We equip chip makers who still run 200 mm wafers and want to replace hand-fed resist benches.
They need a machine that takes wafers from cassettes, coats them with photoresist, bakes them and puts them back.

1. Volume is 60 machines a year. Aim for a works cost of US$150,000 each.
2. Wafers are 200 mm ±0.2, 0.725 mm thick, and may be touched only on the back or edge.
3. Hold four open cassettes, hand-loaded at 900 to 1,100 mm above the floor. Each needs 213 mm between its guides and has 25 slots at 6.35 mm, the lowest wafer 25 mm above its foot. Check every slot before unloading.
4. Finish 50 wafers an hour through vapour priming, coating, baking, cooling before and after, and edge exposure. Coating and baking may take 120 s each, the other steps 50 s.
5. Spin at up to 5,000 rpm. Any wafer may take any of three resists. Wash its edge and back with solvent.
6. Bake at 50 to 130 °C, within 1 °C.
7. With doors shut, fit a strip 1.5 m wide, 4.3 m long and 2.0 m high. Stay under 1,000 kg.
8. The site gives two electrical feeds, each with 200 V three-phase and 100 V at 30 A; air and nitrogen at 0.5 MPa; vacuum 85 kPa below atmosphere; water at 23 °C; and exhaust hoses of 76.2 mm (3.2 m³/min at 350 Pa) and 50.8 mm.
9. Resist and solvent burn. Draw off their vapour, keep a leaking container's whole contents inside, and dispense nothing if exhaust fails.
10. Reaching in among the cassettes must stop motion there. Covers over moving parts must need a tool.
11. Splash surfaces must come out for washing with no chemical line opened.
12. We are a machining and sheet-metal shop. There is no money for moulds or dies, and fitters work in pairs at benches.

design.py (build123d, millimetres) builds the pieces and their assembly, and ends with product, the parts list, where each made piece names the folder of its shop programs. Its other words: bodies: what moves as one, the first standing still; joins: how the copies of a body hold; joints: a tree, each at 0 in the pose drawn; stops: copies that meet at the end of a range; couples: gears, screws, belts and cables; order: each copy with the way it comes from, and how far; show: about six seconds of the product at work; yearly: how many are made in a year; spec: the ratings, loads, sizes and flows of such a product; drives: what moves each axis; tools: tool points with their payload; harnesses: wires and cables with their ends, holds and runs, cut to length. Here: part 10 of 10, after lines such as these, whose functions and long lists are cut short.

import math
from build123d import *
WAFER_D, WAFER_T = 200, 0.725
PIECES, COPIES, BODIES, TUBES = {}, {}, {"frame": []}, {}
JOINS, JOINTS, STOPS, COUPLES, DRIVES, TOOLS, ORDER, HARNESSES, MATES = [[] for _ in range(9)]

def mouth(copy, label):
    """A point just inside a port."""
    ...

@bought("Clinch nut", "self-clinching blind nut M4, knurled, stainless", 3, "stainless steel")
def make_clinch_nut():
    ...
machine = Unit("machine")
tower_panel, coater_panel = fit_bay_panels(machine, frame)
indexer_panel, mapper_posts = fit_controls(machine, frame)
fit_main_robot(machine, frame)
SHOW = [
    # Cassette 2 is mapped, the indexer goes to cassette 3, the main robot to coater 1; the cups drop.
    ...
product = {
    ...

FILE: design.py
    "pieces": PIECES,
    "bodies": BODIES,
    "joins": JOINS,
    "joints": JOINTS,
    "stops": STOPS,
    "couples": COUPLES,
    "drives": DRIVES,
    "tools": TOOLS,
    # Supplies; the works feed each power box with 200 V three-phase 30 A and 100 V 30 A, and each outlet has fuses of 10 A:
    #   Stop circuit, 100 V: two stop buttons, two keys and the safety relay in series with both contactors' coils (K8, K9, K15 to K27).
    #   100 V from the right box, W4: lamp supply, monitor (W6) and lamp (W7); W5: the chemical cabinet's breaker and sequencer (W8).
    #   200 V from the left contactor, W1, at the tower panel's isolator: its strip feeds the three servo amplifiers (P10, P11, P14, P1, P17; 4 x 1.5 mm2).
    #   200 V from the right contactor, W2, at the temperature controller, for three heaters of 3 A.
    #   100 V from the left box, W3, at the indexer panel's strip, for the 24 V 12.5 A supply (P2, P3); fused groups of 5 A feed relay, rack and stepper drivers (P5 to P7, P12, P13, P15, P16).
    #   Air 0.41 MPa, vacuum, cooling water and lid exhaust at the inlet manifold; nitrogen at the chemical cabinet's regulator.
    # Loads, each with its drive and cable:
    #   Indexer panel: traverse, lift and its brake (M1, M2, encoders E1, E2); four mappers and hand reach, with home sensors (S1 to S5); by the robot's valve island, handover pins, centring and the hand's vacuum.
    #   Tower panel: travel, lift and its brake, turn (M1 to M3, E1 to E3); forks and exposure turn, with home sensors (S1 to S3); pin lifts and exposure head (A1 to A6, reeds R1 to R6);
    #     heaters through their cut-outs (H1 to H3, the plates' sensors T1 to T3); the cooling water's flow switch (G6).
    #   Coater panel: spindles' stator windings and earth studs (M1, M2, encoders E1, E2); nozzle swings (S1, S2); a manifold to each coater for cup, nozzle lift, edge rinse, chuck and pump; the sump's level (G5);
    #     the fan filter units (P18, P19); the duct's suction switch (G7), without which nothing is dispensed.
    #   Control rack: drives, temperature controller and lamp shutter (D1 to D8); stage boards with keypad, seating switch and mapper beam (B1 to B4); valves (B5 to B8).
    #   Safety relay: light curtain, seven panel and two hatch switches (L1 to L18) and the ledge's stop button (K10); it takes the torque off all drives (K1 to K7).
    #   Sequencer: leak detectors and water alarm (C11 to C15, probes G11 to G15), flow alarm (C6, C7), the flue's suction switch (G8), rinse and bath valves (C8), primer gas (C9); linked to the rack by D9.
    "harnesses": HARNESSES,
    "order": ORDER,
    "show": SHOW,
    "spec": {
        "grams": 810000,
        "wafer": WAFER_D, "mates": MATES, "rpm": 6000, "range_c": [23, 150], "bar": 4.1, "volts": 200, "watts": 5000,
        "hot": {f"Heater-{k}": 150 for k in (1, 2, 3)},
        "wetted": [c for c in COPIES if c.rpartition("-")[0] in ("Cup", "Splash ring", "Deflector", "Drain spigot", "Resist nozzle", "Back rinse nozzle", "Rinse needle", "Nozzle bath", "Trap tank")],
        "flows": [{"of": "water", "bar": 2, "in": mouth(f"Cool plate cover-{k}", "in"), "out": mouth(f"Cool plate cover-{k}", "out"), "bore": 4} for k in (1, 2)],
        "meets": ["photoresist", "PGMEA solvent"],
    },
}
